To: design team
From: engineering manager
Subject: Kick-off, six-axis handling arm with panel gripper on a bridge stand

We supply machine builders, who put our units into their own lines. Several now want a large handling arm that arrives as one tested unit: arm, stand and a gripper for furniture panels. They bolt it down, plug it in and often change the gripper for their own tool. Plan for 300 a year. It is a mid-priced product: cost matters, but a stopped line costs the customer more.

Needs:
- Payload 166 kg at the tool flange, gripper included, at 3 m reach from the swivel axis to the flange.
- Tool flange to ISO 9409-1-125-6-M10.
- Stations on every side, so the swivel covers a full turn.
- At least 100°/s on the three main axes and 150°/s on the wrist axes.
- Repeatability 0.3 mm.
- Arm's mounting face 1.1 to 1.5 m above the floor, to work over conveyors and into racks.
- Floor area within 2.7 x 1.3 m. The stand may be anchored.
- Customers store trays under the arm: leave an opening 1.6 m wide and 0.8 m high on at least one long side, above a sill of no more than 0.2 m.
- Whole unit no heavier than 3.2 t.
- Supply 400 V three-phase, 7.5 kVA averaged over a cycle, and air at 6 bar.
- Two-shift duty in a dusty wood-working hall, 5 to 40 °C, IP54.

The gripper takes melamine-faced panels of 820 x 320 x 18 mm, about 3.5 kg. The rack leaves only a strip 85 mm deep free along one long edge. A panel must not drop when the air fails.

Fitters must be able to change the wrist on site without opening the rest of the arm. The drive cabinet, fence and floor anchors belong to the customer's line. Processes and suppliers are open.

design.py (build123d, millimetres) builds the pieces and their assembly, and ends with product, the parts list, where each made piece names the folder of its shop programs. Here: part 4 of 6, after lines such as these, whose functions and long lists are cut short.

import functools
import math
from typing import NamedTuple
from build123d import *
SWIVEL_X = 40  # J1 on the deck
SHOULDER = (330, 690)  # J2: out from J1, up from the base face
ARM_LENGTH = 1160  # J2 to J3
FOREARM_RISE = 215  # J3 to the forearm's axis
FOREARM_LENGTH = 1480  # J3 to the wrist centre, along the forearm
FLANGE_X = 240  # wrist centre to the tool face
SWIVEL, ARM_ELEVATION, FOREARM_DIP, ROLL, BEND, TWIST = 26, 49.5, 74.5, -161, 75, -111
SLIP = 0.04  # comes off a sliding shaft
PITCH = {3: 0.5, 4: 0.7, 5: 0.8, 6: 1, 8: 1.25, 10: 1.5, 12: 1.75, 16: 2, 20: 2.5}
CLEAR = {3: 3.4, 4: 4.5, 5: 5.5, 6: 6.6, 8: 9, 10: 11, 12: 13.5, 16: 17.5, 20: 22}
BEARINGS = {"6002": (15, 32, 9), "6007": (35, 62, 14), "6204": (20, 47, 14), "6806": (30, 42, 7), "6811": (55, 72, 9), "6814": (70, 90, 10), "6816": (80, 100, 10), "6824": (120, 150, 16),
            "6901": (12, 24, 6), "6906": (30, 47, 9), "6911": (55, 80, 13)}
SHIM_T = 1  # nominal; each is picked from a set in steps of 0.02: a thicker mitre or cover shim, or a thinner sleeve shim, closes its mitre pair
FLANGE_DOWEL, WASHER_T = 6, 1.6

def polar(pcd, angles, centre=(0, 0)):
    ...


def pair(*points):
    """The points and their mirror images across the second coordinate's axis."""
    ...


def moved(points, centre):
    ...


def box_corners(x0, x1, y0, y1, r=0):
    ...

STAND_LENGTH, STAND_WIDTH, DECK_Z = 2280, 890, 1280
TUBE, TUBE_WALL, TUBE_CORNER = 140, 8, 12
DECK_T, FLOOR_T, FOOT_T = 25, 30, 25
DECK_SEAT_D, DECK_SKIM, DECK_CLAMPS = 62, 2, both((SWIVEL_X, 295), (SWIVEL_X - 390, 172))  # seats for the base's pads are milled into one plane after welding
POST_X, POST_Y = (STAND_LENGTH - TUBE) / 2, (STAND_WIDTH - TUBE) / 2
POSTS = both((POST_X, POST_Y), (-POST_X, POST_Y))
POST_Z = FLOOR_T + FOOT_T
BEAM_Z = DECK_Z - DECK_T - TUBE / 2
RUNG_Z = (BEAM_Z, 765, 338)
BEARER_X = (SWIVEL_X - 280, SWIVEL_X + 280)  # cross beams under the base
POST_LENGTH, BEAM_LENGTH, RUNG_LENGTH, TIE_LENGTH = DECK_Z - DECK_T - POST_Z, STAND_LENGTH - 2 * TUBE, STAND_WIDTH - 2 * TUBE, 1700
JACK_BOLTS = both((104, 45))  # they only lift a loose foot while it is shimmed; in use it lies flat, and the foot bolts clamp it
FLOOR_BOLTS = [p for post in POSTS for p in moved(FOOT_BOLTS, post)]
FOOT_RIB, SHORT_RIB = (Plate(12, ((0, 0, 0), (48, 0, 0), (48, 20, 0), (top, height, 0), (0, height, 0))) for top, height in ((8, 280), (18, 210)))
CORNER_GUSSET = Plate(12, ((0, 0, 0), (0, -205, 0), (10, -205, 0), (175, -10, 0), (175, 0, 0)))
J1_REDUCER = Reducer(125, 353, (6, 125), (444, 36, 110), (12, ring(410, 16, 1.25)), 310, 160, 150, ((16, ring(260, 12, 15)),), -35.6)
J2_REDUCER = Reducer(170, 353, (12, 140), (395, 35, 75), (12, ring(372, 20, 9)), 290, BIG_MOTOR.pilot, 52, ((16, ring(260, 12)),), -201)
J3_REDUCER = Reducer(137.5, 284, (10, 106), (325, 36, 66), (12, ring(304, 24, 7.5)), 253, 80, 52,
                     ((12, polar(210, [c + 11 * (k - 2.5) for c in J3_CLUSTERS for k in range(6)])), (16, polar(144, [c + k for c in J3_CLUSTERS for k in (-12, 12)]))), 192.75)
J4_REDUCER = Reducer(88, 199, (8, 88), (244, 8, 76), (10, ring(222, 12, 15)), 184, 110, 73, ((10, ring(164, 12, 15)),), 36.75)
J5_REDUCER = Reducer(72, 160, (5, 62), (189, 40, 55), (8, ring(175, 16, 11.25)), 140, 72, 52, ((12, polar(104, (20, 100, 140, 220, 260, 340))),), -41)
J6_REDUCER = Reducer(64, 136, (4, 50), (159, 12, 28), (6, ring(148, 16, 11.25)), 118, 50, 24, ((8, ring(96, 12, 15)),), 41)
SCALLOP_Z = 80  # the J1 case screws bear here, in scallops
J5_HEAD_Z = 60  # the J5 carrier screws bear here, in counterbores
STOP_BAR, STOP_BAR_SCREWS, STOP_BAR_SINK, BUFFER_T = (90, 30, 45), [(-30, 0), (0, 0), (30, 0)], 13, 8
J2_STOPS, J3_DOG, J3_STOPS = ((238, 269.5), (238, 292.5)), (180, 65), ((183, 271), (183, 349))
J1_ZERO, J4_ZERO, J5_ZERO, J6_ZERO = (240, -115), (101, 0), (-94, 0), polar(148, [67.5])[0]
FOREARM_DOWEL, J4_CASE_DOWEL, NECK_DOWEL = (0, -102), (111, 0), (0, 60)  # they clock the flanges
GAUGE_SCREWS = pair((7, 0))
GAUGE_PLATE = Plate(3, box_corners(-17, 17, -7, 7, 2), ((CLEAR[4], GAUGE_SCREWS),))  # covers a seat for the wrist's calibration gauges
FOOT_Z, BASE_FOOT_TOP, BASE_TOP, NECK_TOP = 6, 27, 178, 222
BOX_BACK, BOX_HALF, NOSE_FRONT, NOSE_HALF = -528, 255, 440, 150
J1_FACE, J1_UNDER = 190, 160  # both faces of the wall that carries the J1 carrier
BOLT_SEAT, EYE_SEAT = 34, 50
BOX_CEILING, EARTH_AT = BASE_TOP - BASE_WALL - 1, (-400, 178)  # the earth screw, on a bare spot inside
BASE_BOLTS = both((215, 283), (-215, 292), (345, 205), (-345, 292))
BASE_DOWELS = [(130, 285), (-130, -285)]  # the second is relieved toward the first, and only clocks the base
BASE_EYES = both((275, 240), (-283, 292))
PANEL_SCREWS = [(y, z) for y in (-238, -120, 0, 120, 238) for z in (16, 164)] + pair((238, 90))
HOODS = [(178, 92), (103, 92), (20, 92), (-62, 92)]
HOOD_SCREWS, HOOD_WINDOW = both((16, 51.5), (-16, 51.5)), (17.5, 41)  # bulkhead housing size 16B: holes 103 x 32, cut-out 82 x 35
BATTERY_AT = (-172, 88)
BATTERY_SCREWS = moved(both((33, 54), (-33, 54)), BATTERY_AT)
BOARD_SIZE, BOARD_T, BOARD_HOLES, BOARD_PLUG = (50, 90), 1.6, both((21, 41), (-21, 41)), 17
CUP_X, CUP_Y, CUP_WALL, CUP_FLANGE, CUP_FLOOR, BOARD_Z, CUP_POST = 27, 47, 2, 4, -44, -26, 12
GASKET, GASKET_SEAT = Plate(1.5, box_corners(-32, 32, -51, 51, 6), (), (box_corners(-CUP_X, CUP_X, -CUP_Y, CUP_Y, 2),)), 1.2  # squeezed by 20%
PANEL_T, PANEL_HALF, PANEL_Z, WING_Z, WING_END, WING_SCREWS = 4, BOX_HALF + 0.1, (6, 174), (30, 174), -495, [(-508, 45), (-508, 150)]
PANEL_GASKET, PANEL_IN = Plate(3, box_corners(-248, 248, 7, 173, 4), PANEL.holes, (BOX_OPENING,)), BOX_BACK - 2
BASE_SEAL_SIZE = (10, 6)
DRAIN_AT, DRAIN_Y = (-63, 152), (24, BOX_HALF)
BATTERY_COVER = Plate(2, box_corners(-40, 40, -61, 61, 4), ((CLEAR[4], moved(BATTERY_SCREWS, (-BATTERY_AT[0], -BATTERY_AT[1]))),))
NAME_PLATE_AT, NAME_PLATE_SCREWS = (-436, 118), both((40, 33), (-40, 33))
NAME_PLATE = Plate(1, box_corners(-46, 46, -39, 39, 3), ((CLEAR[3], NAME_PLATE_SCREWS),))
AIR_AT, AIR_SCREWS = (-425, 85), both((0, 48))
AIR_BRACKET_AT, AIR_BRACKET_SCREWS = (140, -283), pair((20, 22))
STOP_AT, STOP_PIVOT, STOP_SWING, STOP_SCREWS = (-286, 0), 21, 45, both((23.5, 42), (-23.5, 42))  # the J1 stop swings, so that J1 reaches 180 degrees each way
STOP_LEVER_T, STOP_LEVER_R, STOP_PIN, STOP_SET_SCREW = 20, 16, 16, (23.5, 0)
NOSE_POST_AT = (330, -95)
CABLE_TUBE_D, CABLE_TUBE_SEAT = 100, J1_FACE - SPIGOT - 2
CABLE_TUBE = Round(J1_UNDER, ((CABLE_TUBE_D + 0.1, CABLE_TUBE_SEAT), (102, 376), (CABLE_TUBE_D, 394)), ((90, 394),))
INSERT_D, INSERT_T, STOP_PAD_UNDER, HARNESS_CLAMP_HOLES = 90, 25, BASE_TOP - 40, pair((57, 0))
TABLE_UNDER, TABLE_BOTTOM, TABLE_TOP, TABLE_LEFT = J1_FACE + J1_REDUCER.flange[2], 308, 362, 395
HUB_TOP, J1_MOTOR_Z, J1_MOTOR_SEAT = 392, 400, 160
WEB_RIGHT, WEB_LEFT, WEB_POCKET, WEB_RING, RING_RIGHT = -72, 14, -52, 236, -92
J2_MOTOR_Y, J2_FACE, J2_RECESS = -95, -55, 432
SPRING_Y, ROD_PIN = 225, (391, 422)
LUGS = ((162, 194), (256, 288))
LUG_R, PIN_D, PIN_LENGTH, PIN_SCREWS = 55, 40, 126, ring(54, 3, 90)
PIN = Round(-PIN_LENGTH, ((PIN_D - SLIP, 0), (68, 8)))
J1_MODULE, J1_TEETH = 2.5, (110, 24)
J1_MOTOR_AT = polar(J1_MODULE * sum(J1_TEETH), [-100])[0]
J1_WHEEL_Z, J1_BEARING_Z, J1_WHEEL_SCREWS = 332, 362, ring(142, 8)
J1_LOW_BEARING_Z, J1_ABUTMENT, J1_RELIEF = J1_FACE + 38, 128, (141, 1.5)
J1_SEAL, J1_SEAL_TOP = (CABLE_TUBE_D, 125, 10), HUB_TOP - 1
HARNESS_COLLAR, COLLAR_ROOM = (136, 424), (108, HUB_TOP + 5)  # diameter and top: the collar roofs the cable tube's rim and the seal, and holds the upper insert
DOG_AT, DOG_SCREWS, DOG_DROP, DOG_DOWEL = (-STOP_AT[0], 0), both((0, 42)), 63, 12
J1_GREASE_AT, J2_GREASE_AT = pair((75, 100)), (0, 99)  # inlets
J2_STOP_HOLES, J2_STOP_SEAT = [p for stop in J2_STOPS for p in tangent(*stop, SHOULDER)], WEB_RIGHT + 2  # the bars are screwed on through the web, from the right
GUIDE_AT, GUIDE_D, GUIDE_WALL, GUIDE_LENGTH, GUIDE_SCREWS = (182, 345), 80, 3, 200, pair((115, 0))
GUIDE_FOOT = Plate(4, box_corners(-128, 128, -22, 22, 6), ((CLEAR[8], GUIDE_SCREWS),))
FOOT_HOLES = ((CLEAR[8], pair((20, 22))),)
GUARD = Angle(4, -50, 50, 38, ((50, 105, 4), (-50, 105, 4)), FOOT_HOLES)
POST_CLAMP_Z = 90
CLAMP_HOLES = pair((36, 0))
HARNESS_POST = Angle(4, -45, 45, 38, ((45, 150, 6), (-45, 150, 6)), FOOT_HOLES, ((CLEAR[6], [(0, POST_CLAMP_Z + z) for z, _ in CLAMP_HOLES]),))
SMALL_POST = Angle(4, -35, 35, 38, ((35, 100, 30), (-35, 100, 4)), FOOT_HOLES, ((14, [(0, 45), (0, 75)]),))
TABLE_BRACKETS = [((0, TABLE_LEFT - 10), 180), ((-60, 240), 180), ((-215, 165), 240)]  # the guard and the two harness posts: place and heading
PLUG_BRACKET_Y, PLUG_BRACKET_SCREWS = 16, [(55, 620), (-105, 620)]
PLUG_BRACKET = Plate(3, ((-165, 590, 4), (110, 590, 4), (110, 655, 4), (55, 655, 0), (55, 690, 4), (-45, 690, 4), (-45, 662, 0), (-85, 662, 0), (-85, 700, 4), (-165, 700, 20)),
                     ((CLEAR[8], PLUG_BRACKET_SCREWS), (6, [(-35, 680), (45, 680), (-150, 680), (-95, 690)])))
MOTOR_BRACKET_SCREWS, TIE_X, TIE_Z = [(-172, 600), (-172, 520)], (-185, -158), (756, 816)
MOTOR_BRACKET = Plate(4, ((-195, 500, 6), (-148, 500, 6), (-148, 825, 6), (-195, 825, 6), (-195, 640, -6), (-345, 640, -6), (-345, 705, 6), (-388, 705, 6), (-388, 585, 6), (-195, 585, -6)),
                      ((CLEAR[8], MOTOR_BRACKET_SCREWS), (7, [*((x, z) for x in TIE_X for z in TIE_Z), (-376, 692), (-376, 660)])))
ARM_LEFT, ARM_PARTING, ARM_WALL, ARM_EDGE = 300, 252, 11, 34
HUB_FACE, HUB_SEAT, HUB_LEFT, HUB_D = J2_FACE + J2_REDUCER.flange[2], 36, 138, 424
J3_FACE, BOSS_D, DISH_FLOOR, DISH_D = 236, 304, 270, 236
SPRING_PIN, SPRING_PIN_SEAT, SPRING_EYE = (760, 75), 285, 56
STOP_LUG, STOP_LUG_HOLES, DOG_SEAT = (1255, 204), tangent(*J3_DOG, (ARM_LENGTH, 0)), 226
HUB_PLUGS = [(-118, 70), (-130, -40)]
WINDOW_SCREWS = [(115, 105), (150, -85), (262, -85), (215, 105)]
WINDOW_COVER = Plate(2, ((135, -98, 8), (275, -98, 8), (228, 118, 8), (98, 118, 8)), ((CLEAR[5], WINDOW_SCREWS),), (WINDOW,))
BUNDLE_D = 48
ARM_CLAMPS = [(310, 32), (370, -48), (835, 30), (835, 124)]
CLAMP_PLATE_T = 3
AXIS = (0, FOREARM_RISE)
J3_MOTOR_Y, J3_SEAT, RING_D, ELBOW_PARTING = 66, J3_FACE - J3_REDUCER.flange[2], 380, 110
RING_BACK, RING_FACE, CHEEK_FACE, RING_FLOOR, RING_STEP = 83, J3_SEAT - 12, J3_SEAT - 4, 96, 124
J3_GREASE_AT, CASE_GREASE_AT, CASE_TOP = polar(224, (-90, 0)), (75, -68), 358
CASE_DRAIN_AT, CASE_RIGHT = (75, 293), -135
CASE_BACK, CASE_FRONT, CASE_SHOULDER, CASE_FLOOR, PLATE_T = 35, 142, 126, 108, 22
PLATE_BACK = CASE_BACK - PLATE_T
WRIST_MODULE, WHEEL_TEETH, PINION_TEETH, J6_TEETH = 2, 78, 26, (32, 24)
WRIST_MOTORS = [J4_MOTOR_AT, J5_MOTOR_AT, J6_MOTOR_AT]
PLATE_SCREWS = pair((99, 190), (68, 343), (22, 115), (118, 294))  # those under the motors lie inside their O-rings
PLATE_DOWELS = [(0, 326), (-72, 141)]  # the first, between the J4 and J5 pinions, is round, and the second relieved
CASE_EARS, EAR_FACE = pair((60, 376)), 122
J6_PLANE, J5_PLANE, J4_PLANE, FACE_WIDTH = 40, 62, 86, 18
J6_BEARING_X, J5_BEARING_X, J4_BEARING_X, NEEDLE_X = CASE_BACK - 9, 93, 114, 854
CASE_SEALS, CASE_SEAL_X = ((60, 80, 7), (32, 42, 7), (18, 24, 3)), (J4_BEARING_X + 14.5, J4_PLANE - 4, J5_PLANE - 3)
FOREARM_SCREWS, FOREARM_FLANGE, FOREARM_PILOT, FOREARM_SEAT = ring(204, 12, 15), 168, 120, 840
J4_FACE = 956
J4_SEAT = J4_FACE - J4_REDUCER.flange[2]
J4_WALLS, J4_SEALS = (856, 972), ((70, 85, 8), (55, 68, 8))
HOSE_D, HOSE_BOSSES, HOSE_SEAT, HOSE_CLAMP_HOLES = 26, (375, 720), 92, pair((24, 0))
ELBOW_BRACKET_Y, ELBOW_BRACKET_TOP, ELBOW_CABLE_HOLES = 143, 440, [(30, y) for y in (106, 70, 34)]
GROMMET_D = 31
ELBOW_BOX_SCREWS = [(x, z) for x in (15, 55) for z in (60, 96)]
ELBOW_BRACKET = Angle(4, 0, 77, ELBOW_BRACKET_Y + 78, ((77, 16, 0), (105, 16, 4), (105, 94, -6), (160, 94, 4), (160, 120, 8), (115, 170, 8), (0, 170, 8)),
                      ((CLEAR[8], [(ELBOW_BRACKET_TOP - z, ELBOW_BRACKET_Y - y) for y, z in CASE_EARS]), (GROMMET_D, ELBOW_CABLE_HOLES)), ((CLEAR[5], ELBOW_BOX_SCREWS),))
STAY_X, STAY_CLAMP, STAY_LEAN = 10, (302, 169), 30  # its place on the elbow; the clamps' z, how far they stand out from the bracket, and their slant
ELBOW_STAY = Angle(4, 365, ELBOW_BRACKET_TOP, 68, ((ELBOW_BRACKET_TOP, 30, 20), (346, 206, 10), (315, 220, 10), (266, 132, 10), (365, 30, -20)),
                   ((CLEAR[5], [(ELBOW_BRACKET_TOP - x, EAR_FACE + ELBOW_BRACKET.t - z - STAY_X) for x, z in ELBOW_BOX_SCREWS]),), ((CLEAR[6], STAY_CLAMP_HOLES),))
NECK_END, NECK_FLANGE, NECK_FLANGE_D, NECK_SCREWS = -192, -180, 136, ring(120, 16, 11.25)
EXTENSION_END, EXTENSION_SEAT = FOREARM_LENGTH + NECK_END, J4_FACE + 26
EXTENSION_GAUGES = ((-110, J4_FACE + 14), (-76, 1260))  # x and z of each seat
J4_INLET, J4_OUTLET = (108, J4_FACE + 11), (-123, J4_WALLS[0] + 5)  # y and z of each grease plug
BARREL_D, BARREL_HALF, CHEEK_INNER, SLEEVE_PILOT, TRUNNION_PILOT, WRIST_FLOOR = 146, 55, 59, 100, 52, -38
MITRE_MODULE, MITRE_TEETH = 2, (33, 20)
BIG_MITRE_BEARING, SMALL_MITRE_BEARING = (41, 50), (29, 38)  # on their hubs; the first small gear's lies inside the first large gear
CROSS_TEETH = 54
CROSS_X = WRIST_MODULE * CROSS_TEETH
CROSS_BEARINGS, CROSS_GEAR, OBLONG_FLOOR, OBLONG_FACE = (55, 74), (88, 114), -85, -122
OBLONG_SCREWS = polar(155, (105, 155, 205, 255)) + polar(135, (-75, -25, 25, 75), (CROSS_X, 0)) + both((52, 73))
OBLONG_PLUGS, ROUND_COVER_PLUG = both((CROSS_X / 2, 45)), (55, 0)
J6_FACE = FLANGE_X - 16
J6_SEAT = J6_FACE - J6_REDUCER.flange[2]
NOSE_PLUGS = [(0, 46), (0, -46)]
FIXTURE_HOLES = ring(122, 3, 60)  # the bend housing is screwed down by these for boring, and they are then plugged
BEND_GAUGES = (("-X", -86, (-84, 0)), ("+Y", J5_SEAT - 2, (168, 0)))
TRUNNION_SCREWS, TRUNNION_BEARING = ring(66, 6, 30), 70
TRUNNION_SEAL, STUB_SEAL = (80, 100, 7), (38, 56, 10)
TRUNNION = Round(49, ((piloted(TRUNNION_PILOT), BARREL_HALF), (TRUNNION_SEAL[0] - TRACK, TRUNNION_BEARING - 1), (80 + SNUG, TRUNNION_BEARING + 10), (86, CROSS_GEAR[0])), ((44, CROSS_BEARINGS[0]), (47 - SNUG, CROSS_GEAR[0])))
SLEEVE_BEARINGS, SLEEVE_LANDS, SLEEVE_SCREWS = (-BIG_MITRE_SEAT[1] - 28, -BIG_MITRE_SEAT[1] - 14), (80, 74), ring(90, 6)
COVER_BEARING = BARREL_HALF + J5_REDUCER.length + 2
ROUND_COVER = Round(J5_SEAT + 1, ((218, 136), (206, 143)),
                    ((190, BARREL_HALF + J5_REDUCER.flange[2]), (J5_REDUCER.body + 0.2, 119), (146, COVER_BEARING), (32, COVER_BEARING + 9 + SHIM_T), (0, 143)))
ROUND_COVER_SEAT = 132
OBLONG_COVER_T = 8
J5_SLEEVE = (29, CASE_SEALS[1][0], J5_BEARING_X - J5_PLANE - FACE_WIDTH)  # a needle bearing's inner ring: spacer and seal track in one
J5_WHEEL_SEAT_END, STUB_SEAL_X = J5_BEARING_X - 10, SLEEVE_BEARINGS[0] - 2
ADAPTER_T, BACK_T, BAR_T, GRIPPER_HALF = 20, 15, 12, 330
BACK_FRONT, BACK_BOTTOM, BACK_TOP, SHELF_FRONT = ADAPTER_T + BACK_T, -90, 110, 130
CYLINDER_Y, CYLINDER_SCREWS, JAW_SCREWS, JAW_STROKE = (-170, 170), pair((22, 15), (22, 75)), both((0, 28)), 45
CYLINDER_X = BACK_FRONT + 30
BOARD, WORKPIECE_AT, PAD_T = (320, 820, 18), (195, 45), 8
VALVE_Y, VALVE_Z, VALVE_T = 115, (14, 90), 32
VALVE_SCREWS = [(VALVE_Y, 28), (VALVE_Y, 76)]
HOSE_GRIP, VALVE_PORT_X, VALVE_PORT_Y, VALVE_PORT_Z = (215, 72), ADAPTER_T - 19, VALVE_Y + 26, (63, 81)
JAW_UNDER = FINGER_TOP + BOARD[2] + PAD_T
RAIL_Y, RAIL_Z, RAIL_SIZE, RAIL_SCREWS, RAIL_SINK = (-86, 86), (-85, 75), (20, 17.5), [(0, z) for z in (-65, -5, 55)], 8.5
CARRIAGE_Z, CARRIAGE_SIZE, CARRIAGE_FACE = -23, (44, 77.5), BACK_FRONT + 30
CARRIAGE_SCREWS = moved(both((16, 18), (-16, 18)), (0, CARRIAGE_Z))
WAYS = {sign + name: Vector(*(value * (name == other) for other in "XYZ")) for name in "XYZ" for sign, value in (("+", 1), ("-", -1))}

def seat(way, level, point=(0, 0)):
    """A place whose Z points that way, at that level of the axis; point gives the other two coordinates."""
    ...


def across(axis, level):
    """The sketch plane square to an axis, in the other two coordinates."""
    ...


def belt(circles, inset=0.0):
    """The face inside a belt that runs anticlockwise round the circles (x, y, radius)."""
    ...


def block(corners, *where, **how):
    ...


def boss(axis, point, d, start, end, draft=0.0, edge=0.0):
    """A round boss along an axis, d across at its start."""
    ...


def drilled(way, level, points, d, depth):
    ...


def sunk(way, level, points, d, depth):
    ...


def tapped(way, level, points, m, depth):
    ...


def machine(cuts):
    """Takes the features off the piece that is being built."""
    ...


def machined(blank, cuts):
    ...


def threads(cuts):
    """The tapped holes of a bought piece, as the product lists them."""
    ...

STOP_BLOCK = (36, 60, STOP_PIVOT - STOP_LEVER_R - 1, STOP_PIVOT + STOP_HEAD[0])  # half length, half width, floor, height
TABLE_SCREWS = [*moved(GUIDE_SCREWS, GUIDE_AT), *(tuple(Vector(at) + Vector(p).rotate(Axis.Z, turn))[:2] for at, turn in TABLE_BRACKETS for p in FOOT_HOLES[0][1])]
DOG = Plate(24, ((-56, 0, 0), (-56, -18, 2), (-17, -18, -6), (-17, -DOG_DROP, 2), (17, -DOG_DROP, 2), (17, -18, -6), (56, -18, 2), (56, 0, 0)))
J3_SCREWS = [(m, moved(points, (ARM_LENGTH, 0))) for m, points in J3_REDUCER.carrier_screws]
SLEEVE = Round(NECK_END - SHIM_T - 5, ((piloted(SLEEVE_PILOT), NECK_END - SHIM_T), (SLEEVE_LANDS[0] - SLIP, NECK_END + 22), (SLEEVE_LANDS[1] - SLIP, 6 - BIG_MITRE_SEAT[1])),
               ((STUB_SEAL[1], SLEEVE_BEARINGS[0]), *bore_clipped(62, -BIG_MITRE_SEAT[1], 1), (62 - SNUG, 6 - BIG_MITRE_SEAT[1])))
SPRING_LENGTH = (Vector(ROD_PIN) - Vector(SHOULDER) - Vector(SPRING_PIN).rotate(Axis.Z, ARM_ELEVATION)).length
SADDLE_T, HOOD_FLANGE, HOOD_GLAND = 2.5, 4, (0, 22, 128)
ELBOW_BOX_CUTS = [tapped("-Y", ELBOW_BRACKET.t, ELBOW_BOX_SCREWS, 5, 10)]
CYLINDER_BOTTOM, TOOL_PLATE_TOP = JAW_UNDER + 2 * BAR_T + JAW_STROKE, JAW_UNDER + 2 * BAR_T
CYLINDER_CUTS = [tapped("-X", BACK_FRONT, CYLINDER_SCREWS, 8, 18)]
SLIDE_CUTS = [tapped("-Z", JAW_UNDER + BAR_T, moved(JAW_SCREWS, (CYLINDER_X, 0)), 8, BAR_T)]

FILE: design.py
PISTON_ROD = 16
CARRIAGE_CUTS = [tapped("+X", CARRIAGE_FACE, CARRIAGE_SCREWS, 5, 7.5)]


def rail_section(z0, z1, play=0.0):
    half, top = RAIL_SIZE[0] / 2, BACK_FRONT + RAIL_SIZE[1]
    flank = ((BACK_FRONT, half), (top - 11, half), (top - 9, half - 2), (top - 6, half - 2), (top - 4, half), (top, half))
    with BuildPart() as part:
        extrude(across("Z", z0) * belt([(x, -y, 0) for x, y in flank] + [(x, y, 0) for x, y in flank[::-1]]), amount=z1 - z0)
        if play:
            offset(amount=play, kind=Kind.INTERSECTION)
    return part.part


def jaw_rail():
    top = BACK_FRONT + RAIL_SIZE[1]
    return machined(rail_section(*RAIL_Z), [drilled("+X", top, RAIL_SCREWS, 6, RAIL_SIZE[1]), sunk("+X", top, RAIL_SCREWS, 9.5, RAIL_SINK)])


def jaw_carriage():
    (width, length), z = CARRIAGE_SIZE, CARRIAGE_Z
    with BuildPart() as part:
        add(block(box_corners(BACK_FRONT + 4.6, CARRIAGE_FACE, -width / 2, width / 2, 1), "Z", z - length / 2, z + length / 2))
        add(rail_section(*RAIL_Z, SLIP), mode=Mode.SUBTRACT)
        machine(CARRIAGE_CUTS)
    return part.part


def jaw_valve():
    with BuildPart() as part:
        add(block(box_corners(VALVE_Y - 22, VALVE_Y + 22, *VALVE_Z, 3), "X", ADAPTER_T, ADAPTER_T - VALVE_T, edge=2))
        add([boss("Y", (VALVE_PORT_X, z), 16, VALVE_Y + 20, VALVE_PORT_Y, edge=2) for z in VALVE_PORT_Z])
        machine([drilled("-X", ADAPTER_T - VALVE_T, VALVE_SCREWS, CLEAR[5], VALVE_T)])
    return part.part


def workpiece():
    return block(box_corners(0, BOARD[0], -BOARD[1] / 2, BOARD[1] / 2), "Z", 0, BOARD[2])


def cylinder_body():
    with BuildPart() as part:
        add(block(box_corners(BACK_FRONT, BACK_FRONT + 58, -60, 60, 3), "Z", CYLINDER_BOTTOM, BACK_TOP - 6))
        add(boss("Z", (CYLINDER_X, 0), PISTON_ROD + 0.1, CYLINDER_BOTTOM, BACK_TOP - 12), mode=Mode.SUBTRACT)
        machine(CYLINDER_CUTS)
    return part.part


def cylinder_slide():
    with BuildPart() as part:
        add(block(box_corners(CYLINDER_X - 22, CYLINDER_X + 22, -58, 58, 3), "Z", JAW_UNDER + BAR_T, TOOL_PLATE_TOP))
        add(boss("Z", (CYLINDER_X, 0), PISTON_ROD, TOOL_PLATE_TOP, BACK_TOP - 14 - JAW_STROKE))
        machine(SLIDE_CUTS)
    return part.part


# ================================================================ where everything stands
WORLD = Location()
BASE = Pos(SWIVEL_X, 0, DECK_Z - DECK_SKIM) * Rot(0, 0, 180)
TURRET = BASE * Rot(0, 0, SWIVEL)
ARM = TURRET * Pos(SHOULDER[0], 0, SHOULDER[1]) * Rot(0, -ARM_ELEVATION, 0)
ELBOW = ARM * Pos(ARM_LENGTH, 0, 0) * Rot(0, ARM_ELEVATION + FOREARM_DIP, 0)
FOREARM = ELBOW * seat("+X", 0, AXIS)
ROLLED = FOREARM * Rot(0, 0, ROLL)
WRIST = ELBOW * Pos(FOREARM_LENGTH, 0, FOREARM_RISE) * Rot(ROLL, 0, 0)
BENT = WRIST * Rot(0, BEND, 0)
FLANGE = BENT * Rot(TWIST, 0, 0) * seat("+X", 0)
TOOL = BENT * Rot(TWIST, 0, 0) * Pos(FLANGE_X, 0, 0)
FLIP = Rot(180, 0, 0)


def way(frame, name="+Z"):
    """One of a frame's own directions, in the product."""
    return (frame * Pos(WAYS[name])).position - frame.position


def seats(frame, name, level, points):
    return [frame * seat(name, level, point) for point in points]


def relieved(frame, name, level, point, toward=(0, 0)):
    """The place of a relieved pin along +X or +Z, with its lands square to the line to the other fit."""
    return frame * seat(name, level, point) * Rot(0, 0, math.degrees(math.atan2(toward[1] - point[1], toward[0] - point[0])))


def lying(frame, axis, level):
    """The place of a flat piece that is drawn in the frame's other two coordinates."""
    return frame * across(axis, level).location


def meshed(gear, teeth, axis, mate_teeth):
    """Turns the place axis so that its gear has a gap where the other gear has a tooth. Gives that place, and its turns for one of the other's."""
    between = (axis * Pos(0, 0, 1)).position - (gear * Pos(0, 0, 1)).position
    toward = [(sign * between - way(at) * (sign * between).dot(way(at))).normalized() for at, sign in ((gear, 1), (axis, -1))]
    lead = [math.degrees(math.atan2(-t.dot(way(at, "+Y")), t.dot(way(at, "+X")))) for at, t in zip((gear, axis), toward)]
    ratio = round(way(gear).cross(toward[0]).dot(way(axis).cross(toward[1]))) * teeth / mate_teeth
    turn = 180 / mate_teeth + ratio * lead[0] - lead[1]
    return axis * Rot(0, 0, turn % (360 / mate_teeth)), ratio


# the gear trains, from the wrist back to the motors
J5_INPUT_AT = WRIST * seat("+Y", 0)
J5_MITRE_AT, J5_MITRE_RATIO = meshed(J5_INPUT_AT, MITRE_TEETH[0], WRIST * seat("-X", 0), MITRE_TEETH[0])
J6_INPUT_AT = BENT * seat("+X", CROSS_X)
FRONT_CROSS_AT, FRONT_MITRE_RATIO = meshed(J6_INPUT_AT, MITRE_TEETH[1], BENT * seat("-Y", 0, (CROSS_X, 0)), MITRE_TEETH[1])
REAR_CROSS_AT, CROSS_RATIO = meshed(FRONT_CROSS_AT, CROSS_TEETH, BENT * seat("-Y", 0), CROSS_TEETH)
J6_MITRE_AT, J6_MITRE_RATIO = meshed(REAR_CROSS_AT, MITRE_TEETH[1], WRIST * seat("-X", 0), MITRE_TEETH[1])
J5_SHAFT_AT, J6_SHAFT_AT = (at * Pos(0, 0, FOREARM_LENGTH) * FLIP for at in (J5_MITRE_AT, J6_MITRE_AT))
J4_SHAFT_AT = J5_SHAFT_AT
J1_INPUT_AT = TURRET
MOTOR_AT = {1: TURRET * seat("+Z", J1_MOTOR_Z, J1_MOTOR_AT) * Rot(0, 0, -90), 2: TURRET * seat("-Y", J2_MOTOR_Y, SHOULDER) * Rot(0, 0, 180), 3: ELBOW * seat("-Y", J3_MOTOR_Y) * Rot(0, 0, 180),
            **{n: ELBOW * seat("-X", PLATE_BACK, p) * Rot(0, 0, turn) for n, p, turn in zip((4, 5, 6), WRIST_MOTORS, (0, -90, 180))}}
MOTOR_BODY = {1: "turret", 2: "turret", 3: "elbow", 4: "elbow", 5: "elbow", 6: "elbow"}
ROTOR_AT, ROTOR_RATIO = dict(MOTOR_AT), {}
for n, at, teeth in ((1, J1_INPUT_AT, J1_TEETH), (4, J4_SHAFT_AT, (WHEEL_TEETH, PINION_TEETH)), (5, J5_SHAFT_AT, (WHEEL_TEETH, PINION_TEETH)), (6, J6_SHAFT_AT, J6_TEETH)):
    ROTOR_AT[n], ROTOR_RATIO[n] = meshed(at, teeth[0], MOTOR_AT[n], teeth[1])
# each reducer: its sizes, its name in the catalogue, the body and place of its case and of its carrier, their grams
REDUCERS = {
    1: (J1_REDUCER, "hollow cycloidal reducer 320C, 35.6:1", ("turret", TURRET * seat("+Z", J1_FACE)), ("frame", BASE * seat("+Z", J1_FACE)), (34000, 45000, 4500)),
    2: (J2_REDUCER, "cycloidal reducer 700N, 201:1", ("arm", ARM * seat("+Y", J2_FACE)), ("turret", TURRET * seat("+Y", J2_FACE, SHOULDER)), (36000, 66000, 2000)),
    3: (J3_REDUCER, "cycloidal reducer 500N, 192.75:1", ("elbow", ELBOW * seat("-Y", J3_FACE)), ("arm", ARM * seat("-Y", J3_FACE, (ARM_LENGTH, 0))), (18000, 39000, 1500)),
    4: (J4_REDUCER, "hollow cycloidal reducer 120C, 36.75:1, main bearing for 3,920 N m of tilt", ("elbow", FOREARM * seat("-Z", J4_FACE)), ("wrist", ROLLED * seat("-Z", J4_FACE)), (8500, 11000, 1500)),
    5: (J5_REDUCER, "cycloidal reducer 80N, 41:1", ("bend", BENT * seat("+Y", BARREL_HALF)), ("wrist", WRIST * seat("+Y", BARREL_HALF)), (2800, 6500, 1000)),
    6: (J6_REDUCER, "cycloidal reducer 42N, 41:1", ("bend", BENT * seat("-X", J6_FACE)), ("flange", FLANGE * seat("-Z", J6_FACE)), (1800, 4500, 300))}
ROD_EYE = TURRET * Pos(ROD_PIN[0], SPRING_Y, ROD_PIN[1])
SPRING_TOP = ARM * Pos(SPRING_PIN[0], SPRING_Y, SPRING_PIN[1])
SPRING_AT = Plane(SPRING_TOP.position, x_dir=way(ARM, "+Y"), z_dir=ROD_EYE.position - SPRING_TOP.position).location
PIN_AT = [TURRET * seat("+Y", LUGS[1][1], ROD_PIN), ARM * seat("+Y", SPRING_PIN_SEAT, SPRING_PIN)]
STOP = BASE * Pos(*STOP_AT, BASE_TOP)
PANEL_OUT = PANEL_IN - PANEL_T
BATTERY = BASE * seat("-X", PANEL_OUT, BATTERY_AT)
EARTH = BASE * seat("-Z", BOX_CEILING, EARTH_AT)
HARNESS_SADDLE = BASE * seat("-Z", STOP_PAD_UNDER, STOP_AT) * Rot(0, 0, 90)
INSERTS = [("frame", BASE * Pos(STOP_AT[0] - INSERT_T / 2, STOP_AT[1], STOP_PAD_UNDER - INSERT_D / 2) * Rot(0, 90, 0)), ("turret", TURRET * Pos(0, 0, HARNESS_COLLAR[1] - INSERT_T))]
AIR = BASE * seat("-Y", -BOX_HALF, AIR_AT)
SMALL_POSTS = [BASE * Pos(*AIR_BRACKET_AT, BASE_FOOT_TOP) * Rot(0, 0, 180), BASE * Pos(*NOSE_POST_AT, BASE_TOP) * Rot(0, 0, -90)]
GUARD_PLACE, *POST_PLACES = (TURRET * Pos(*at, TABLE_TOP) * Rot(0, 0, turn) for at, turn in TABLE_BRACKETS)
GUIDE = TURRET * Pos(*GUIDE_AT, TABLE_TOP)
BRACKET = ELBOW * Plane((EAR_FACE + ELBOW_BRACKET.t, ELBOW_BRACKET_Y, ELBOW_BRACKET_TOP), x_dir=(0, 0, -1), z_dir=(-1, 0, 0)).location
STAY = ELBOW * Plane((STAY_X, ELBOW_BRACKET_Y, 0), x_dir=(0, 0, 1), z_dir=(0, 1, 0)).location
STAY_SADDLES = [STAY * seat(side, level, STAY_CLAMP) * Rot(0, 0, sense * (90 - STAY_LEAN)) for side, level, sense in (("+Y", ELBOW_STAY.t, -1), ("-Y", 0, 1))]
ARM_SADDLES = [ARM * seat("+Y", ARM_LEFT + CLAMP_PLATE_T, p) * Rot(0, 0, 90) for p in ARM_CLAMPS]
POST_SADDLES = [at * seat("-Y", 0, (0, POST_CLAMP_Z)) * Rot(0, 0, 90) for at in POST_PLACES]
HOSE_SADDLES = [FOREARM * seat("+Y", HOSE_SEAT, (0, z)) for z in HOSE_BOSSES]
TOOL_SADDLE = TOOL * seat("-X", ADAPTER_T, HOSE_GRIP) * Rot(0, 0, 90)
STOP_BARS = [(body, frame * seat(side, level, polar(2 * radius, [angle], centre)[0]) * Rot(0, 0, 90 + (angle if side == "-Y" else -angle))) for body, frame, side, level, centre, (radius, angle) in (
    *(("turret", TURRET, "+Y", WEB_LEFT, SHOULDER, stop) for stop in J2_STOPS), *(("elbow", ELBOW, "+Y", RING_FACE, (0, 0), stop) for stop in J3_STOPS), ("arm", ARM, "-Y", DOG_SEAT, (ARM_LENGTH, 0), J3_DOG))]
BUFFERS = ((0, 1), (1, -1), (2, 1), (3, -1))  # on which bar, and at which end
BAR_NAMES = ("Tapped stop bar-1", "Tapped stop bar-2", "Stop bar-1", "Stop bar-2", "Stop bar-3")
GAUGES = [("wrist", ROLLED * seat("-X", x, (0, z))) for x, z in EXTENSION_GAUGES] + [("bend", BENT * seat(*gauge) * Rot(0, 0, 90)) for gauge in BEND_GAUGES]
RAILS = [TOOL * Pos(0, y) for y in RAIL_Y]
FEET = [Pos(x, y, FLOOR_T) * Rot(0, 0, 180 * (x < 0)) for x, y in POSTS]

PIECES, PLACES, SCREW_SIZES, PRESSED_RINGS = {}, {}, {}, []
OPEN_BEARINGS = ("6811", "6814", "6824")  # the reducers' grease passes through these; the others are sealed
IVORY, WHITE, BLACK, GREY, STEEL, ALLOY = "#e6e3c8 paint", "#e9eaee paint", "#1d1e21 paint", "#83858d paint", "steel", "aluminium"
S235, DC01, DUCTILE, A356, AL6061, C45, CRMO, CASE_STEEL = ("mild steel S235", "steel DC01", "ductile iron", "aluminium A356", "aluminium 6061-T6", "steel C45", "alloy steel 42CrMo4", "case-hardening steel 16MnCr5")
PA12, BEARING_STEEL = "PA12", "bearing steel 100Cr6"


def on(body, *places):
    return [(body, place) for place in places]


def made(name, material, finish, places, **more):
    PIECES[name], PLACES[name] = {"folder": name.lower().replace(" ", "_"), "material": material, "finish": finish, **more}, places


def bought(name, title, places, **more):
    PIECES[name], PLACES[name] = {"bought": title, **more}, places


def screwed(name, m, length, places, standard="ISO4762", finish="blackened steel"):
    """Screws of grade 12.9, tightened to torque with medium thread locker; hexagon bolts and zinc-plated screws are 8.8.

    Those that bear on or thread into aluminium get a lower torque: M6 10, M8 25, M10 50 (27 kN) and M12 85 N m.
    """
    SCREW_SIZES[name] = (m, length)
    bought(name, f"{standard} M{m}x{length}", places, finish=finish)


def bearing(size, *mounts):
    """Ball bearings, each as: place, the body and the copy that hold its outer ring, the same for its inner ring. None: the ring slides in its seat."""
    bore, outside, width = BEARINGS[size]
    title = f"BEARING {size}" if size in ("6002", "6204", "6901") else f"ball bearing {size}{'' if size in OPEN_BEARINGS else '-2RS'}, {bore} x {outside} x {width}"
    for part, k in (("outer", 1), ("inner", 3)):
        bought(f"Bearing {size} {part}", title, [(mount[k], mount[0]) for mount in mounts], finish=STEEL, material=BEARING_STEEL)
        PRESSED_RINGS.extend((f"Bearing {size} {part}-{n}", mount[k + 1]) for n, mount in enumerate(mounts, 1) if mount[k + 1])


# stand
made("Floor plate", S235, WHITE, on("frame", WORLD))
made("Tie beam", S235, WHITE, on("frame", seat("+X", -TIE_LENGTH / 2, (0, FLOOR_T + TUBE / 2))))
made("Foot", S235, WHITE, on("frame", *FEET))
made("Post", S235, WHITE, on("frame", *seats(WORLD, "+Z", POST_Z, POSTS)))
RIB = lying(Pos(TUBE / 2, 0), "Y", FOOT_RIB.t / 2)
made("Foot rib", S235, WHITE, on("frame", *(Pos(x, y, POST_Z) * Rot(0, 0, turn) * RIB for x, y in POSTS for turn in (180 * (x < 0), math.copysign(90, y)))))
made("Short rib", S235, WHITE, on("frame", *(Pos(x, y, POST_Z) * Rot(0, 0, math.copysign(90, -y)) * RIB for x, y in POSTS)))
made("Beam", S235, WHITE, on("frame", *seats(WORLD, "+X", -BEAM_LENGTH / 2, pair((POST_Y, BEAM_Z)))))
made("Rung", S235, WHITE, on("frame", *seats(WORLD, "+Y", -RUNG_LENGTH / 2, [*pair(*((POST_X, z) for z in RUNG_Z)), *((x, BEAM_Z) for x in BEARER_X)])))
made("Corner gusset", S235, WHITE, on("frame", *(Rot(0, 0, turn) * lying(Pos(-BEAM_LENGTH / 2, y, BEAM_Z - TUBE / 2), "Y", CORNER_GUSSET.t / 2) for turn in (0, 180) for y in (POST_Y + 50, -POST_Y - 50))))
made("Deck", S235, WHITE, on("frame", Pos(0, 0, DECK_Z - DECK_T)))
screwed("Foot bolt", 20, 50, on("frame", *seats(WORLD, "+Z", POST_Z, FLOOR_BOLTS)), "ISO4017")
screwed("Jack bolt", 16, 100, on("frame", *(at for foot in FEET for at in seats(foot, "+Z", 100, JACK_BOLTS))), "ISO4017")
# base
made("Base", "cast iron", IVORY, on("frame", BASE))

bought("Base dowel", "ISO2338 16x40", on("frame", BASE * seat("+Z", -16, BASE_DOWELS[0])))
bought("Diamond pin", "relieved locating pin 16 x 40, hardened and ground, shank s6", on("frame", relieved(BASE, "+Z", -16, BASE_DOWELS[1], BASE_DOWELS[0])), finish=STEEL, material=BEARING_STEEL)
bought("Base seal", "self-adhesive closed-cell EPDM foam strip {} x {}".format(*BASE_SEAL_SIZE), on("frame", BASE * Pos(0, 0, DECK_SKIM)), finish="black rubber", material="foam")
bought("Base washer", "hardened washer EN 14399-6 M20, 21 x 37 x 4", on("frame", *seats(BASE, "+Z", BOLT_SEAT, BASE_BOLTS)), finish="blackened steel", material=C45)
screwed("Base bolt", 20, 60, on("frame", *seats(BASE, "+Z", BOLT_SEAT + 4, BASE_BOLTS)))  # 400 N m, or 110 kN; the deck's thread bears 220
bought("Eye bolt", "eye bolt DIN 580 M20", on("frame", *(at * Rot(0, 0, turn) for at, turn in zip(seats(BASE, "+Z", EYE_SEAT, BASE_EYES), (35, -35, 120, -8)))), finish="zinc steel", material=C45,
       threads=[{"male": True, "d": 20, "pitch": PITCH[20], "from": [0, 0, 0], "to": [0, 0, -30]}])
made("Cable tube", S235, "blackened steel", on("frame", BASE))
bought("Harness insert", f"slit multi-cable sealing insert for a {INSERT_D} mm bore, seven holes", INSERTS, finish="black rubber", material="rubber NBR")
bought("Harness clamp", f"saddle clamp {INSERT_D}", on("frame", HARNESS_SADDLE), finish="zinc steel", material=DC01)
screwed("Harness clamp screw", 6, 16, on("frame", *seats(HARNESS_SADDLE, "+Z", SADDLE_T, HARNESS_CLAMP_HOLES)), finish="zinc steel")
bought("Tube bush", f"rubber end bush for a {CABLE_TUBE_D} x 5 tube", on("frame", BASE * Pos(0, 0, CABLE_TUBE.start)), finish="black rubber", material="rubber NBR")
made("Panel gasket", "foam", "black rubber", on("frame", lying(BASE, "X", PANEL_IN)))
made("Connector panel", S235, IVORY, on("frame", lying(BASE, "X", PANEL_OUT)))
screwed("Panel screw", 6, 16, on("frame", *seats(BASE, "-X", PANEL_OUT, PANEL_SCREWS)))
screwed("Wing screw", 5, 12, on("frame", *seats(BASE, "+Y", PANEL_HALF + PANEL_T, WING_SCREWS), *seats(BASE, "-Y", -PANEL_HALF - PANEL_T, WING_SCREWS)))
bought("Drain plug", "ISO4026 M20x20", on("frame", BASE * seat("+Y", DRAIN_Y[1], DRAIN_AT)), finish="blackened steel")
CONNECTOR = "heavy-duty connector size 16B, keyed bulkhead socket and hooded plug; power insert 690 V, 6 x 100 A + 6 x 16 A + earth, or signal insert 72 x 10 A"
bought("Panel socket", CONNECTOR, on("frame", *seats(BASE, "-X", PANEL_OUT, HOODS)), finish="#a9abad paint", material="aluminium A380", grams=260)
bought("Plug hood", CONNECTOR, PLACES["Panel socket"], finish="#a9abad paint", material="aluminium A380", grams=380)
screwed("Socket screw", 4, 8, on("frame", *seats(BASE, "-X", PANEL_OUT - HOOD_FLANGE, [p for at in HOODS for p in moved(HOOD_SCREWS, at)])), finish="zinc steel")
bought("Earth terminal", "crimp ring terminal M6, 6 mm2, serrated", on("frame", EARTH), finish="zinc steel", material="copper")
screwed("Earth screw", 6, 8, on("frame", EARTH * Pos(0, 0, 1)), finish="zinc steel")
made("Battery cup", PA12, "black plastic", on("frame", BATTERY))
bought("Battery gland", "GLAND M12", on("frame", BATTERY * seat("-Z", CUP_FLOOR - CUP_WALL, (BOARD_PLUG, 0))), finish="black plastic", material="PA6")
bought("Gland nut", "gland lock nut M12 x 1.5", on("frame", BATTERY * seat("+Z", CUP_FLOOR, (BOARD_PLUG, 0))), finish="black plastic", material="PA6",
       threads=[{"male": False, "d": 12, "pitch": 1.5, "from": [0, 0, 0], "to": [0, 0, 5]}])
made("Battery board", "FR4", "green", on("frame", BATTERY * Pos(0, 0, BOARD_Z)))
bought("Board screw", "TAPPING 2.9x9.5", on("frame", *seats(BATTERY, "+Z", BOARD_Z + BOARD_T, BOARD_HOLES)), finish="zinc steel")
made("Battery gasket", "rubber EPDM", "black rubber", on("frame", BATTERY * Pos(0, 0, CUP_FLANGE - GASKET_SEAT)))
made("Battery cover", DC01, BLACK, on("frame", BATTERY * Pos(0, 0, CUP_FLANGE)))
screwed("Battery cover screw", 4, 10, on("frame", *seats(BASE, "-X", PANEL_OUT - CUP_FLANGE - BATTERY_COVER.t, BATTERY_SCREWS)))
made("Name plate", "aluminium 5052-H32", ALLOY, on("frame", BASE * seat("+Y", BOX_HALF, NAME_PLATE_AT)))
screwed("Name plate screw", 3, 6, on("frame", *seats(BASE, "+Y", BOX_HALF + NAME_PLATE.t, moved(NAME_PLATE_SCREWS, NAME_PLATE_AT))))
bought("Air block", "air manifold with one inlet and three outlets, 10 mm push-in, 10 bar", on("frame", AIR), finish=BLACK, material=AL6061, grams=700)
screwed("Air block screw", 6, 45, on("frame", *seats(AIR, "+Z", 34, AIR_SCREWS)), finish="zinc steel")
made("Small post", S235, BLACK, on("frame", *SMALL_POSTS))
made("Stop block", C45, "blackened steel", on("frame", STOP))
screwed("Stop block screw", 12, 55, on("frame", *seats(STOP, "+Z", STOP_BLOCK[3] - STOP_BAR_SINK, STOP_SCREWS)))
bought("Stop pin", f"hardened dowel pin ISO 8734 {STOP_PIN} x 70", on("frame", STOP * seat("+X", -35, (0, STOP_PIVOT))), finish=STEEL, material=BEARING_STEEL)
bought("Stop set screw", "ISO4026 M6x16", on("frame", STOP * seat("+Z", STOP_BLOCK[3], STOP_SET_SCREW)))
made("Stop lever", CRMO, "blackened steel", on("stop lever", STOP * seat("+X", -STOP_LEVER_T / 2, (0, STOP_PIVOT)) * Rot(0, 0, 2 * STOP_SWING)))
# turret
made("Turret", DUCTILE, IVORY, on("turret", TURRET))
made("J1 wheel", CASE_STEEL, STEEL, on("J1 input", J1_INPUT_AT * Pos(0, 0, J1_WHEEL_Z)))
made("J1 pinion", CASE_STEEL, STEEL, on("J1 rotor", ROTOR_AT[1]))
screwed("J1 wheel screw", 8, 25, on("J1 input", *seats(J1_INPUT_AT, "+Z", J1_WHEEL_Z + 12, J1_WHEEL_SCREWS)))
bearing("6824", (TURRET * Pos(0, 0, J1_BEARING_Z), "turret", None, "J1 input", "J1 input gear-1"), (BASE * Pos(0, 0, J1_LOW_BEARING_Z), "frame", None, "J1 input", "J1 input gear-1"))
bought("J1 lip seal", "lip seal {} x {} x {}".format(*J1_SEAL), on("turret", TURRET * Pos(0, 0, J1_SEAL_TOP - J1_SEAL[2])), finish="black rubber", material="rubber NBR")
screwed("J1 case screw", 12, 50, on("turret", *seats(TURRET, "-Z", J1_FACE + SCALLOP_Z, J1_REDUCER.case_screws[1])), finish=IVORY)
screwed("J1 carrier screw", 16, 55, on("frame", *seats(BASE, "-Z", J1_UNDER, J1_REDUCER.carrier_screws[0][1])))
made("Stop dog", C45, "blackened steel", on("turret", TURRET * seat("+X", DOG_AT[0] - DOG.t / 2, (0, TABLE_UNDER + 4))))
bought("Dog dowel", f"ISO2338 {DOG_DOWEL}x30", on("turret", TURRET * seat("+Z", TABLE_UNDER + 4 - 15, DOG_AT)))
screwed("Dog screw", 12, 40, on("turret", *seats(TURRET, "-Z", TABLE_UNDER + 4 - 18, moved(DOG_SCREWS, DOG_AT))), "ISO4017")
made("Guide foot", S235, GREY, on("turret", GUIDE))
made("Guide tube", S235, GREY, on("turret", GUIDE * seat("+X", -GUIDE_LENGTH / 2, (0, GUIDE_FOOT.t + GUIDE_D / 2))))
bought("Guide bush", f"rubber end bush for a {GUIDE_D} x {GUIDE_WALL} tube", on("turret", *(GUIDE * Rot(0, 0, turn) * seat("+X", -GUIDE_LENGTH / 2, (0, GUIDE_FOOT.t + GUIDE_D / 2)) for turn in (0, 180))),
       finish="black rubber", material="rubber EPDM")
made("Cable guard", S235, BLACK, on("turret", GUARD_PLACE))
made("Harness post", S235, BLACK, on("turret", *POST_PLACES))
made("Plug bracket", S235, BLACK, on("turret", lying(TURRET, "Y", PLUG_BRACKET_Y + PLUG_BRACKET.t)))
made("Motor bracket", S235, BLACK, on("turret", lying(TURRET, "Y", WEB_RIGHT)))
bought("Cable tie", "cable tie 4.8 x 200", on("turret", TURRET * Pos(TIE_X[0], 0)), finish="black plastic", material="PA6", flexible=True)
screwed("Bracket screw", 8, 16, on("frame", *(at for post in SMALL_POSTS for at in seats(post, "+Z", SMALL_POST.t, FOOT_HOLES[0][1])))
        + on("turret", *seats(TURRET, "+Z", TABLE_TOP + GUARD.t, TABLE_SCREWS), *seats(TURRET, "+Y", PLUG_BRACKET_Y + PLUG_BRACKET.t, PLUG_BRACKET_SCREWS), *seats(TURRET, "-Y", WEB_RIGHT - MOTOR_BRACKET.t, MOTOR_BRACKET_SCREWS))
        + on("elbow", *seats(ELBOW, "+X", EAR_FACE + ELBOW_BRACKET.t, CASE_EARS)))
# lower arm
made("Lower arm", DUCTILE, IVORY, on("arm", ARM))
screwed("J2 case screw", 12, 60, on("arm", *seats(ARM, "-Y", J2_FACE + J2_REDUCER.flange[1], J2_REDUCER.case_screws[1])))
screwed("J2 carrier screw", 16, 65, on("turret", *seats(TURRET, "-Y", J2_MOTOR_Y, moved(J2_REDUCER.carrier_screws[0][1], SHOULDER))))
# an inlet and an outlet for each room, by the piece that they sit in; J1's outlet is the drain plug in the base
GREASE_PLUGS = {"Lower arm": on("arm", *seats(ARM, "+Y", HUB_LEFT, HUB_PLUGS), ARM * seat("+Y", DISH_FLOOR, (ARM_LENGTH, 0))),
                "Turret": on("turret", *seats(TURRET, "+Z", HUB_TOP, J1_GREASE_AT), *seats(TURRET, "-Y", J2_MOTOR_Y, moved([J2_GREASE_AT], SHOULDER))),
                "Elbow housing": on("elbow", *seats(ELBOW, "-Y", RING_BACK, J3_GREASE_AT), ELBOW * seat("+Z", CASE_TOP, CASE_GREASE_AT), ELBOW * seat("-Y", CASE_RIGHT, CASE_DRAIN_AT)),
                "Forearm": on("elbow", FOREARM * seat("-Y", J4_OUTLET[0], (0, J4_OUTLET[1]))), "Extension": on("wrist", ROLLED * seat("+Y", J4_INLET[0], (0, J4_INLET[1]))),
                "Wrist body": on("wrist", WRIST * seat("+Z", BARREL_D / 2 - 1)), "Round cover": on("bend", BENT * seat("+Y", ROUND_COVER.end, ROUND_COVER_PLUG)),
                "Oblong cover": on("bend", *seats(BENT, "-Y", OBLONG_FACE - OBLONG_COVER_T, OBLONG_PLUGS))}
bought("Grease plug", "ISO4026 M10x12", [place for places in GREASE_PLUGS.values() for place in places])
made("Tapped stop bar", C45, "blackened steel", STOP_BARS[:2])
screwed("J2 stop screw", 12, 110, on("turret", *seats(TURRET, "-Y", J2_STOP_SEAT, J2_STOP_HOLES)))
made("Stop bar", C45, "blackened steel", STOP_BARS[2:])
screwed("Stop bar screw", 12, 55, [(body, p) for body, at in STOP_BARS[2:] for p in seats(at, "+Z", STOP_BAR[2] - STOP_BAR_SINK, STOP_BAR_SCREWS)])
made("Buffer", "rubber NR", "black rubber", [(STOP_BARS[k][0], STOP_BARS[k][1] * Rot(0, 0, 90 - 90 * end) * seat("+X", STOP_BAR[0] / 2)) for k, end in BUFFERS])
GAS_SPRING = "rechargeable nitrogen gas spring 90/45, stroke 250, 3 litres of gas, 23.9 kN extended at 150 bar and 27.5 kN closed, with charging valve and bushed eyes"
bought("Gas spring cylinder", GAS_SPRING, on("spring cylinder", SPRING_AT), finish=GREY, material=S235, grams=12000)
bought("Gas spring rod", GAS_SPRING, on("spring rod", SPRING_AT * Pos(0, 0, SPRING_LENGTH)), finish="chrome", material=C45, grams=6000)
made("Spring pin", CRMO, "blackened steel", list(zip(("turret", "arm"), PIN_AT)))
screwed("Pin screw", 6, 20, [(body, at) for body, pin in PLACES["Spring pin"] for at in seats(pin, "+Z", PIN.end, PIN_SCREWS)], finish="zinc steel")
made("Window cover", DC01, IVORY, on("arm", lying(ARM, "Y", ARM_LEFT + WINDOW_COVER.t)))
screwed("Window screw", 5, 12, on("arm", *seats(ARM, "+Y", ARM_LEFT + WINDOW_COVER.t, WINDOW_SCREWS)))
for name in ("Lower clamp plate", "Upper clamp plate"):
    made(name, S235, BLACK, on("arm", lying(ARM, "Y", ARM_LEFT + CLAMP_PLATE_T)))
bought("Bundle clamp", f"rubber-lined saddle clamp {BUNDLE_D}", on("arm", *ARM_SADDLES) + on("turret", *POST_SADDLES) + on("elbow", *STAY_SADDLES), finish=BLACK, material=DC01)
screwed("Clamp screw", 6, 16, [(body, at) for body, clamp in PLACES["Bundle clamp"][:-2] for at in seats(clamp, "+Z", SADDLE_T, CLAMP_HOLES)], finish="zinc steel")
screwed("Stay screw", 6, 20, on("elbow", *seats(STAY_SADDLES[0], "+Z", SADDLE_T, CLAMP_HOLES)), finish="zinc steel")
bought("Clamp nut", "ISO7040 M6", on("turret", *(at for s in POST_SADDLES for at in seats(s, "-Z", -HARNESS_POST.t, CLAMP_HOLES))) + on("elbow", *seats(STAY_SADDLES[1], "+Z", SADDLE_T, CLAMP_HOLES)), finish="zinc steel")
screwed("Short clamp screw", 6, 10, on("elbow", *(at for s in HOSE_SADDLES for at in seats(s, "+Z", SADDLE_T, HOSE_CLAMP_HOLES))) + on("flange", *seats(TOOL_SADDLE, "+Z", SADDLE_T, HOSE_CLAMP_HOLES)))
for name, (m, points), length in zip(("J3 carrier screw", "J3 carrier bolt"), J3_SCREWS, (55, 60)):
    screwed(name, m, length, on("arm", *seats(ARM, "+Y", DISH_FLOOR, points)))
# elbow and forearm; the foundry brings the A356 castings to T6 before they are machined
made("Elbow housing", A356, IVORY, on("elbow", ELBOW))
screwed("J3 case screw", 12, 60, on("elbow", *seats(ELBOW, "+Y", J3_FACE - J3_REDUCER.flange[1], J3_REDUCER.case_screws[1])))
made("Motor plate", AL6061, BLACK, on("elbow", ELBOW))
bought("Plate dowel", "ISO2338 8x20", on("elbow", ELBOW * seat("+X", CASE_BACK - 10, PLATE_DOWELS[0])))
bought("Plate diamond pin", "relieved locating pin 8 x 20, hardened and ground, shank x6, head d6", on("elbow", relieved(ELBOW, "+X", CASE_BACK + 10, PLATE_DOWELS[1], PLATE_DOWELS[0]) * FLIP), finish=STEEL, material=BEARING_STEEL)
screwed("Plate screw", 8, 25, on("elbow", *seats(ELBOW, "-X", PLATE_BACK + 14, PLATE_SCREWS)))
made("Elbow bracket", S235, BLACK, on("elbow", BRACKET))
bought("Grommet", f"rubber cable grommet for a {GROMMET_D} mm hole", on("elbow", *seats(BRACKET, "+Z", 0, ELBOW_CABLE_HOLES)), finish="black rubber", material="rubber EPDM")
bought("Junction box", "connector box for four motors, air and signals, IP65", on("elbow", BRACKET), finish=BLACK, material="aluminium A380", grams=1400, threads=threads(ELBOW_BOX_CUTS))
made("Elbow stay", S235, BLACK, on("elbow", STAY))
screwed("Box screw", 5, 16, on("elbow", *seats(BRACKET, "-Y", -ELBOW_STAY.t, ELBOW_BOX_SCREWS)))
made("Forearm", A356, IVORY, on("elbow", FOREARM))
screwed("Forearm screw", 10, 50, on("elbow", *seats(FOREARM, "+Z", FOREARM_FLANGE + WASHER_T, FOREARM_SCREWS)), finish=IVORY)
screwed("J4 case screw", 10, 60, on("elbow", *seats(FOREARM, "-Z", FOREARM_SEAT - WASHER_T, J4_REDUCER.case_screws[1])), finish=IVORY)
bought("Hose clamp", f"rubber-lined saddle clamp {HOSE_D}", on("elbow", *HOSE_SADDLES) + on("flange", TOOL_SADDLE), finish=BLACK, material=DC01)
for n, at, names in ((4, J4_SHAFT_AT, ("shaft",)), (5, J5_SHAFT_AT, ("shaft", "stub", "coupling")), (6, J6_SHAFT_AT, ("shaft", "stub", "coupling"))):
    for name in names:
        made(f"J{n} {name}", CRMO, STEEL, on(f"J{n} shaft", at))
    made(f"J{n} wheel", CASE_STEEL, STEEL, on(f"J{n} shaft", at))
    made(f"J{n} pinion", CASE_STEEL, STEEL, on(f"J{n} rotor", ROTOR_AT[n]))
for n, at in ((4, J4_SHAFT_AT), (6, J6_SHAFT_AT)):
    made(f"J{n} spacer", S235, STEEL, on(f"J{n} shaft", at))
bought("J5 spacer", "hardened and ground inner ring IR {} x {} x {}".format(*J5_SLEEVE), on("J5 shaft", J5_SHAFT_AT * Pos(0, 0, J5_PLANE + FACE_WIDTH)), finish=STEEL, material=BEARING_STEEL)
for n, body, size, x in zip((4, 5, 6), ("elbow", "J4 shaft", "J5 shaft"), CASE_SEALS, CASE_SEAL_X):
    bought(f"J{n} shaft seal", "lip seal {} x {} x {}".format(*size), on(body, FOREARM * Pos(0, 0, x)), finish="black rubber", material="rubber NBR")
bearing("6911", (FOREARM * Pos(0, 0, J4_BEARING_X), "elbow", "Elbow housing-1", "J4 shaft", "J4 shaft-1"))
bearing("6806", (FOREARM * Pos(0, 0, J5_BEARING_X), "J4 shaft", "J4 shaft-1", "J5 shaft", "J5 shaft-1"))
bearing("6002", (FOREARM * Pos(0, 0, J6_BEARING_X), "elbow", "Motor plate-1", "J6 shaft", "J6 shaft-1"), (BENT * seat("+Y", COVER_BEARING), "bend", None, "J5 input", "J5 input gear-1"))
made("Bearing plate", S235, "blackened steel", on("elbow", FOREARM * Pos(0, 0, CASE_BACK)))
bought("Large needle bearing", "needle roller bearing HK3512, 35 x 42 x 12", on("J4 shaft", FOREARM * Pos(0, 0, NEEDLE_X)), finish=STEEL, material=BEARING_STEEL)
bought("Small needle bearing", "needle roller bearing HK1512, 15 x 21 x 12", on("J5 shaft", FOREARM * Pos(0, 0, NEEDLE_X)), finish=STEEL, material=BEARING_STEEL)
bearing("6814", (FOREARM * seat("-Z", J4_WALLS[0]), "elbow", None, "J4 shaft", "J4 input gear-1"))
bearing("6811", (ROLLED * seat("+Z", J4_WALLS[1]), "wrist", None, "J4 shaft", "J4 input gear-1"), (WRIST * seat("+Y", BIG_MITRE_BEARING[0]), "wrist", None, "J5 input", "Large mitre gear-2"))
for name, size, places in zip(("Forearm lip seal", "Extension lip seal"), J4_SEALS, (on("elbow", FOREARM * seat("-Z", J4_WALLS[0] - 11)), on("wrist", ROLLED * seat("+Z", J4_WALLS[1] + 10)))):
    bought(name, "lip seal {} x {} x {}".format(*size), places, finish="black rubber", material="rubber NBR")
# wrist
made("Extension", A356, IVORY, on("wrist", ROLLED))
screwed("J4 carrier screw", 10, 45, on("wrist", *seats(ROLLED, "+Z", EXTENSION_SEAT + WASHER_T, J4_REDUCER.carrier_screws[0][1])), finish=IVORY)
WASHERED = ("Forearm screw", "J4 case screw", "J4 carrier screw")
bought("Flange washer", "hardened washer ISO 7092 M10, 10.5 x 18 x 1.6", [(body, at * Pos(0, 0, -WASHER_T)) for name in WASHERED for body, at in PLACES[name]], finish=IVORY, material=C45)
bought("Flange dowel", f"relieved locating pin {FLANGE_DOWEL} x 16, hardened and ground, shank x6, head d8",
       on("elbow", relieved(FOREARM, "+Z", CASE_FRONT - 8, FOREARM_DOWEL), relieved(FOREARM, "+Z", J4_SEAT - 8, J4_CASE_DOWEL))
       + on("wrist", relieved(WRIST, "+X", NECK_END - 8, NECK_DOWEL)) + on("bend", relieved(BENT, "+X", J6_SEAT - 8, J6_ZERO)), finish=STEEL, material=BEARING_STEEL)
made("Gauge plate", S235, "blackened steel", GAUGES)
screwed("Gauge screw", 4, 8, [(body, at) for body, plate in GAUGES for at in seats(plate, "+Z", GAUGE_PLATE.t, GAUGE_SCREWS)])
made("Wrist body", DUCTILE, IVORY, on("wrist", WRIST))
screwed("Neck screw", 8, 30, on("wrist", *seats(WRIST, "+X", NECK_FLANGE, NECK_SCREWS)), finish=IVORY)
made("Bearing sleeve", C45, STEEL, on("wrist", WRIST * seat("+X", 0)))
made("Sleeve shim", DC01, STEEL, on("wrist", WRIST * seat("+X", NECK_END - SHIM_T)))
screwed("Sleeve screw", 4, 12, on("wrist", *seats(WRIST, "-X", SLEEVE.start, SLEEVE_SCREWS)))
bearing("6007", *((WRIST * seat("+X", x), "wrist", "Bearing sleeve-1", "J5 shaft", "J5 stub-1") for x in SLEEVE_BEARINGS))
made("Trunnion", C45, STEEL, on("wrist", WRIST * seat("-Y", 0)))
screwed("Trunnion screw", 6, 40, on("wrist", *seats(WRIST, "-Y", 7 - TRUNNION.end, TRUNNION_SCREWS)))
for name, size, places in (("Trunnion seal", TRUNNION_SEAL, on("bend", BENT * seat("+Y", 1.5 - TRUNNION_BEARING))), ("Stub seal", STUB_SEAL, on("wrist", WRIST * seat("-X", STUB_SEAL_X)))):
    bought(name, "lip seal {} x {} x {}".format(*size), places, finish="black rubber", material="rubber NBR")
screwed("J5 carrier screw", 12, 75, on("wrist", *seats(WRIST, "+Y", BARREL_HALF + J5_HEAD_Z, J5_REDUCER.carrier_screws[0][1])))
made("Bend housing", A356, IVORY, on("bend", BENT))
bearing("6816", (WRIST * seat("-Y", -TRUNNION_BEARING), "bend", None, "wrist", "Trunnion-1"))
made("Round cover", AL6061, IVORY, on("bend", BENT * seat("+Y", 0)))
screwed("Round cover screw", 8, 55, on("bend", *seats(BENT, "+Y", ROUND_COVER_SEAT, J5_REDUCER.case_screws[1])), finish=IVORY)
made("Oblong cover", AL6061, IVORY, on("bend", lying(BENT, "Y", OBLONG_FACE)))
screwed("Oblong cover screw", 5, 16, on("bend", *seats(BENT, "-Y", OBLONG_FACE - OBLONG_COVER_T, OBLONG_SCREWS)), finish=IVORY)
bought("Nose grease plug", "ISO4026 M8x10", on("bend", *seats(BENT, "-X", 128, NOSE_PLUGS)))
bought("Fixture plug", "ISO4026 M8x10", on("bend", *seats(BENT, "-Y", OBLONG_FLOOR, FIXTURE_HOLES)))

CROSS = on("rear cross", REAR_CROSS_AT) + on("front cross", FRONT_CROSS_AT)
made("Cross shaft", CRMO, STEEL, CROSS)
made("Cross wheel", CASE_STEEL, STEEL, CROSS)
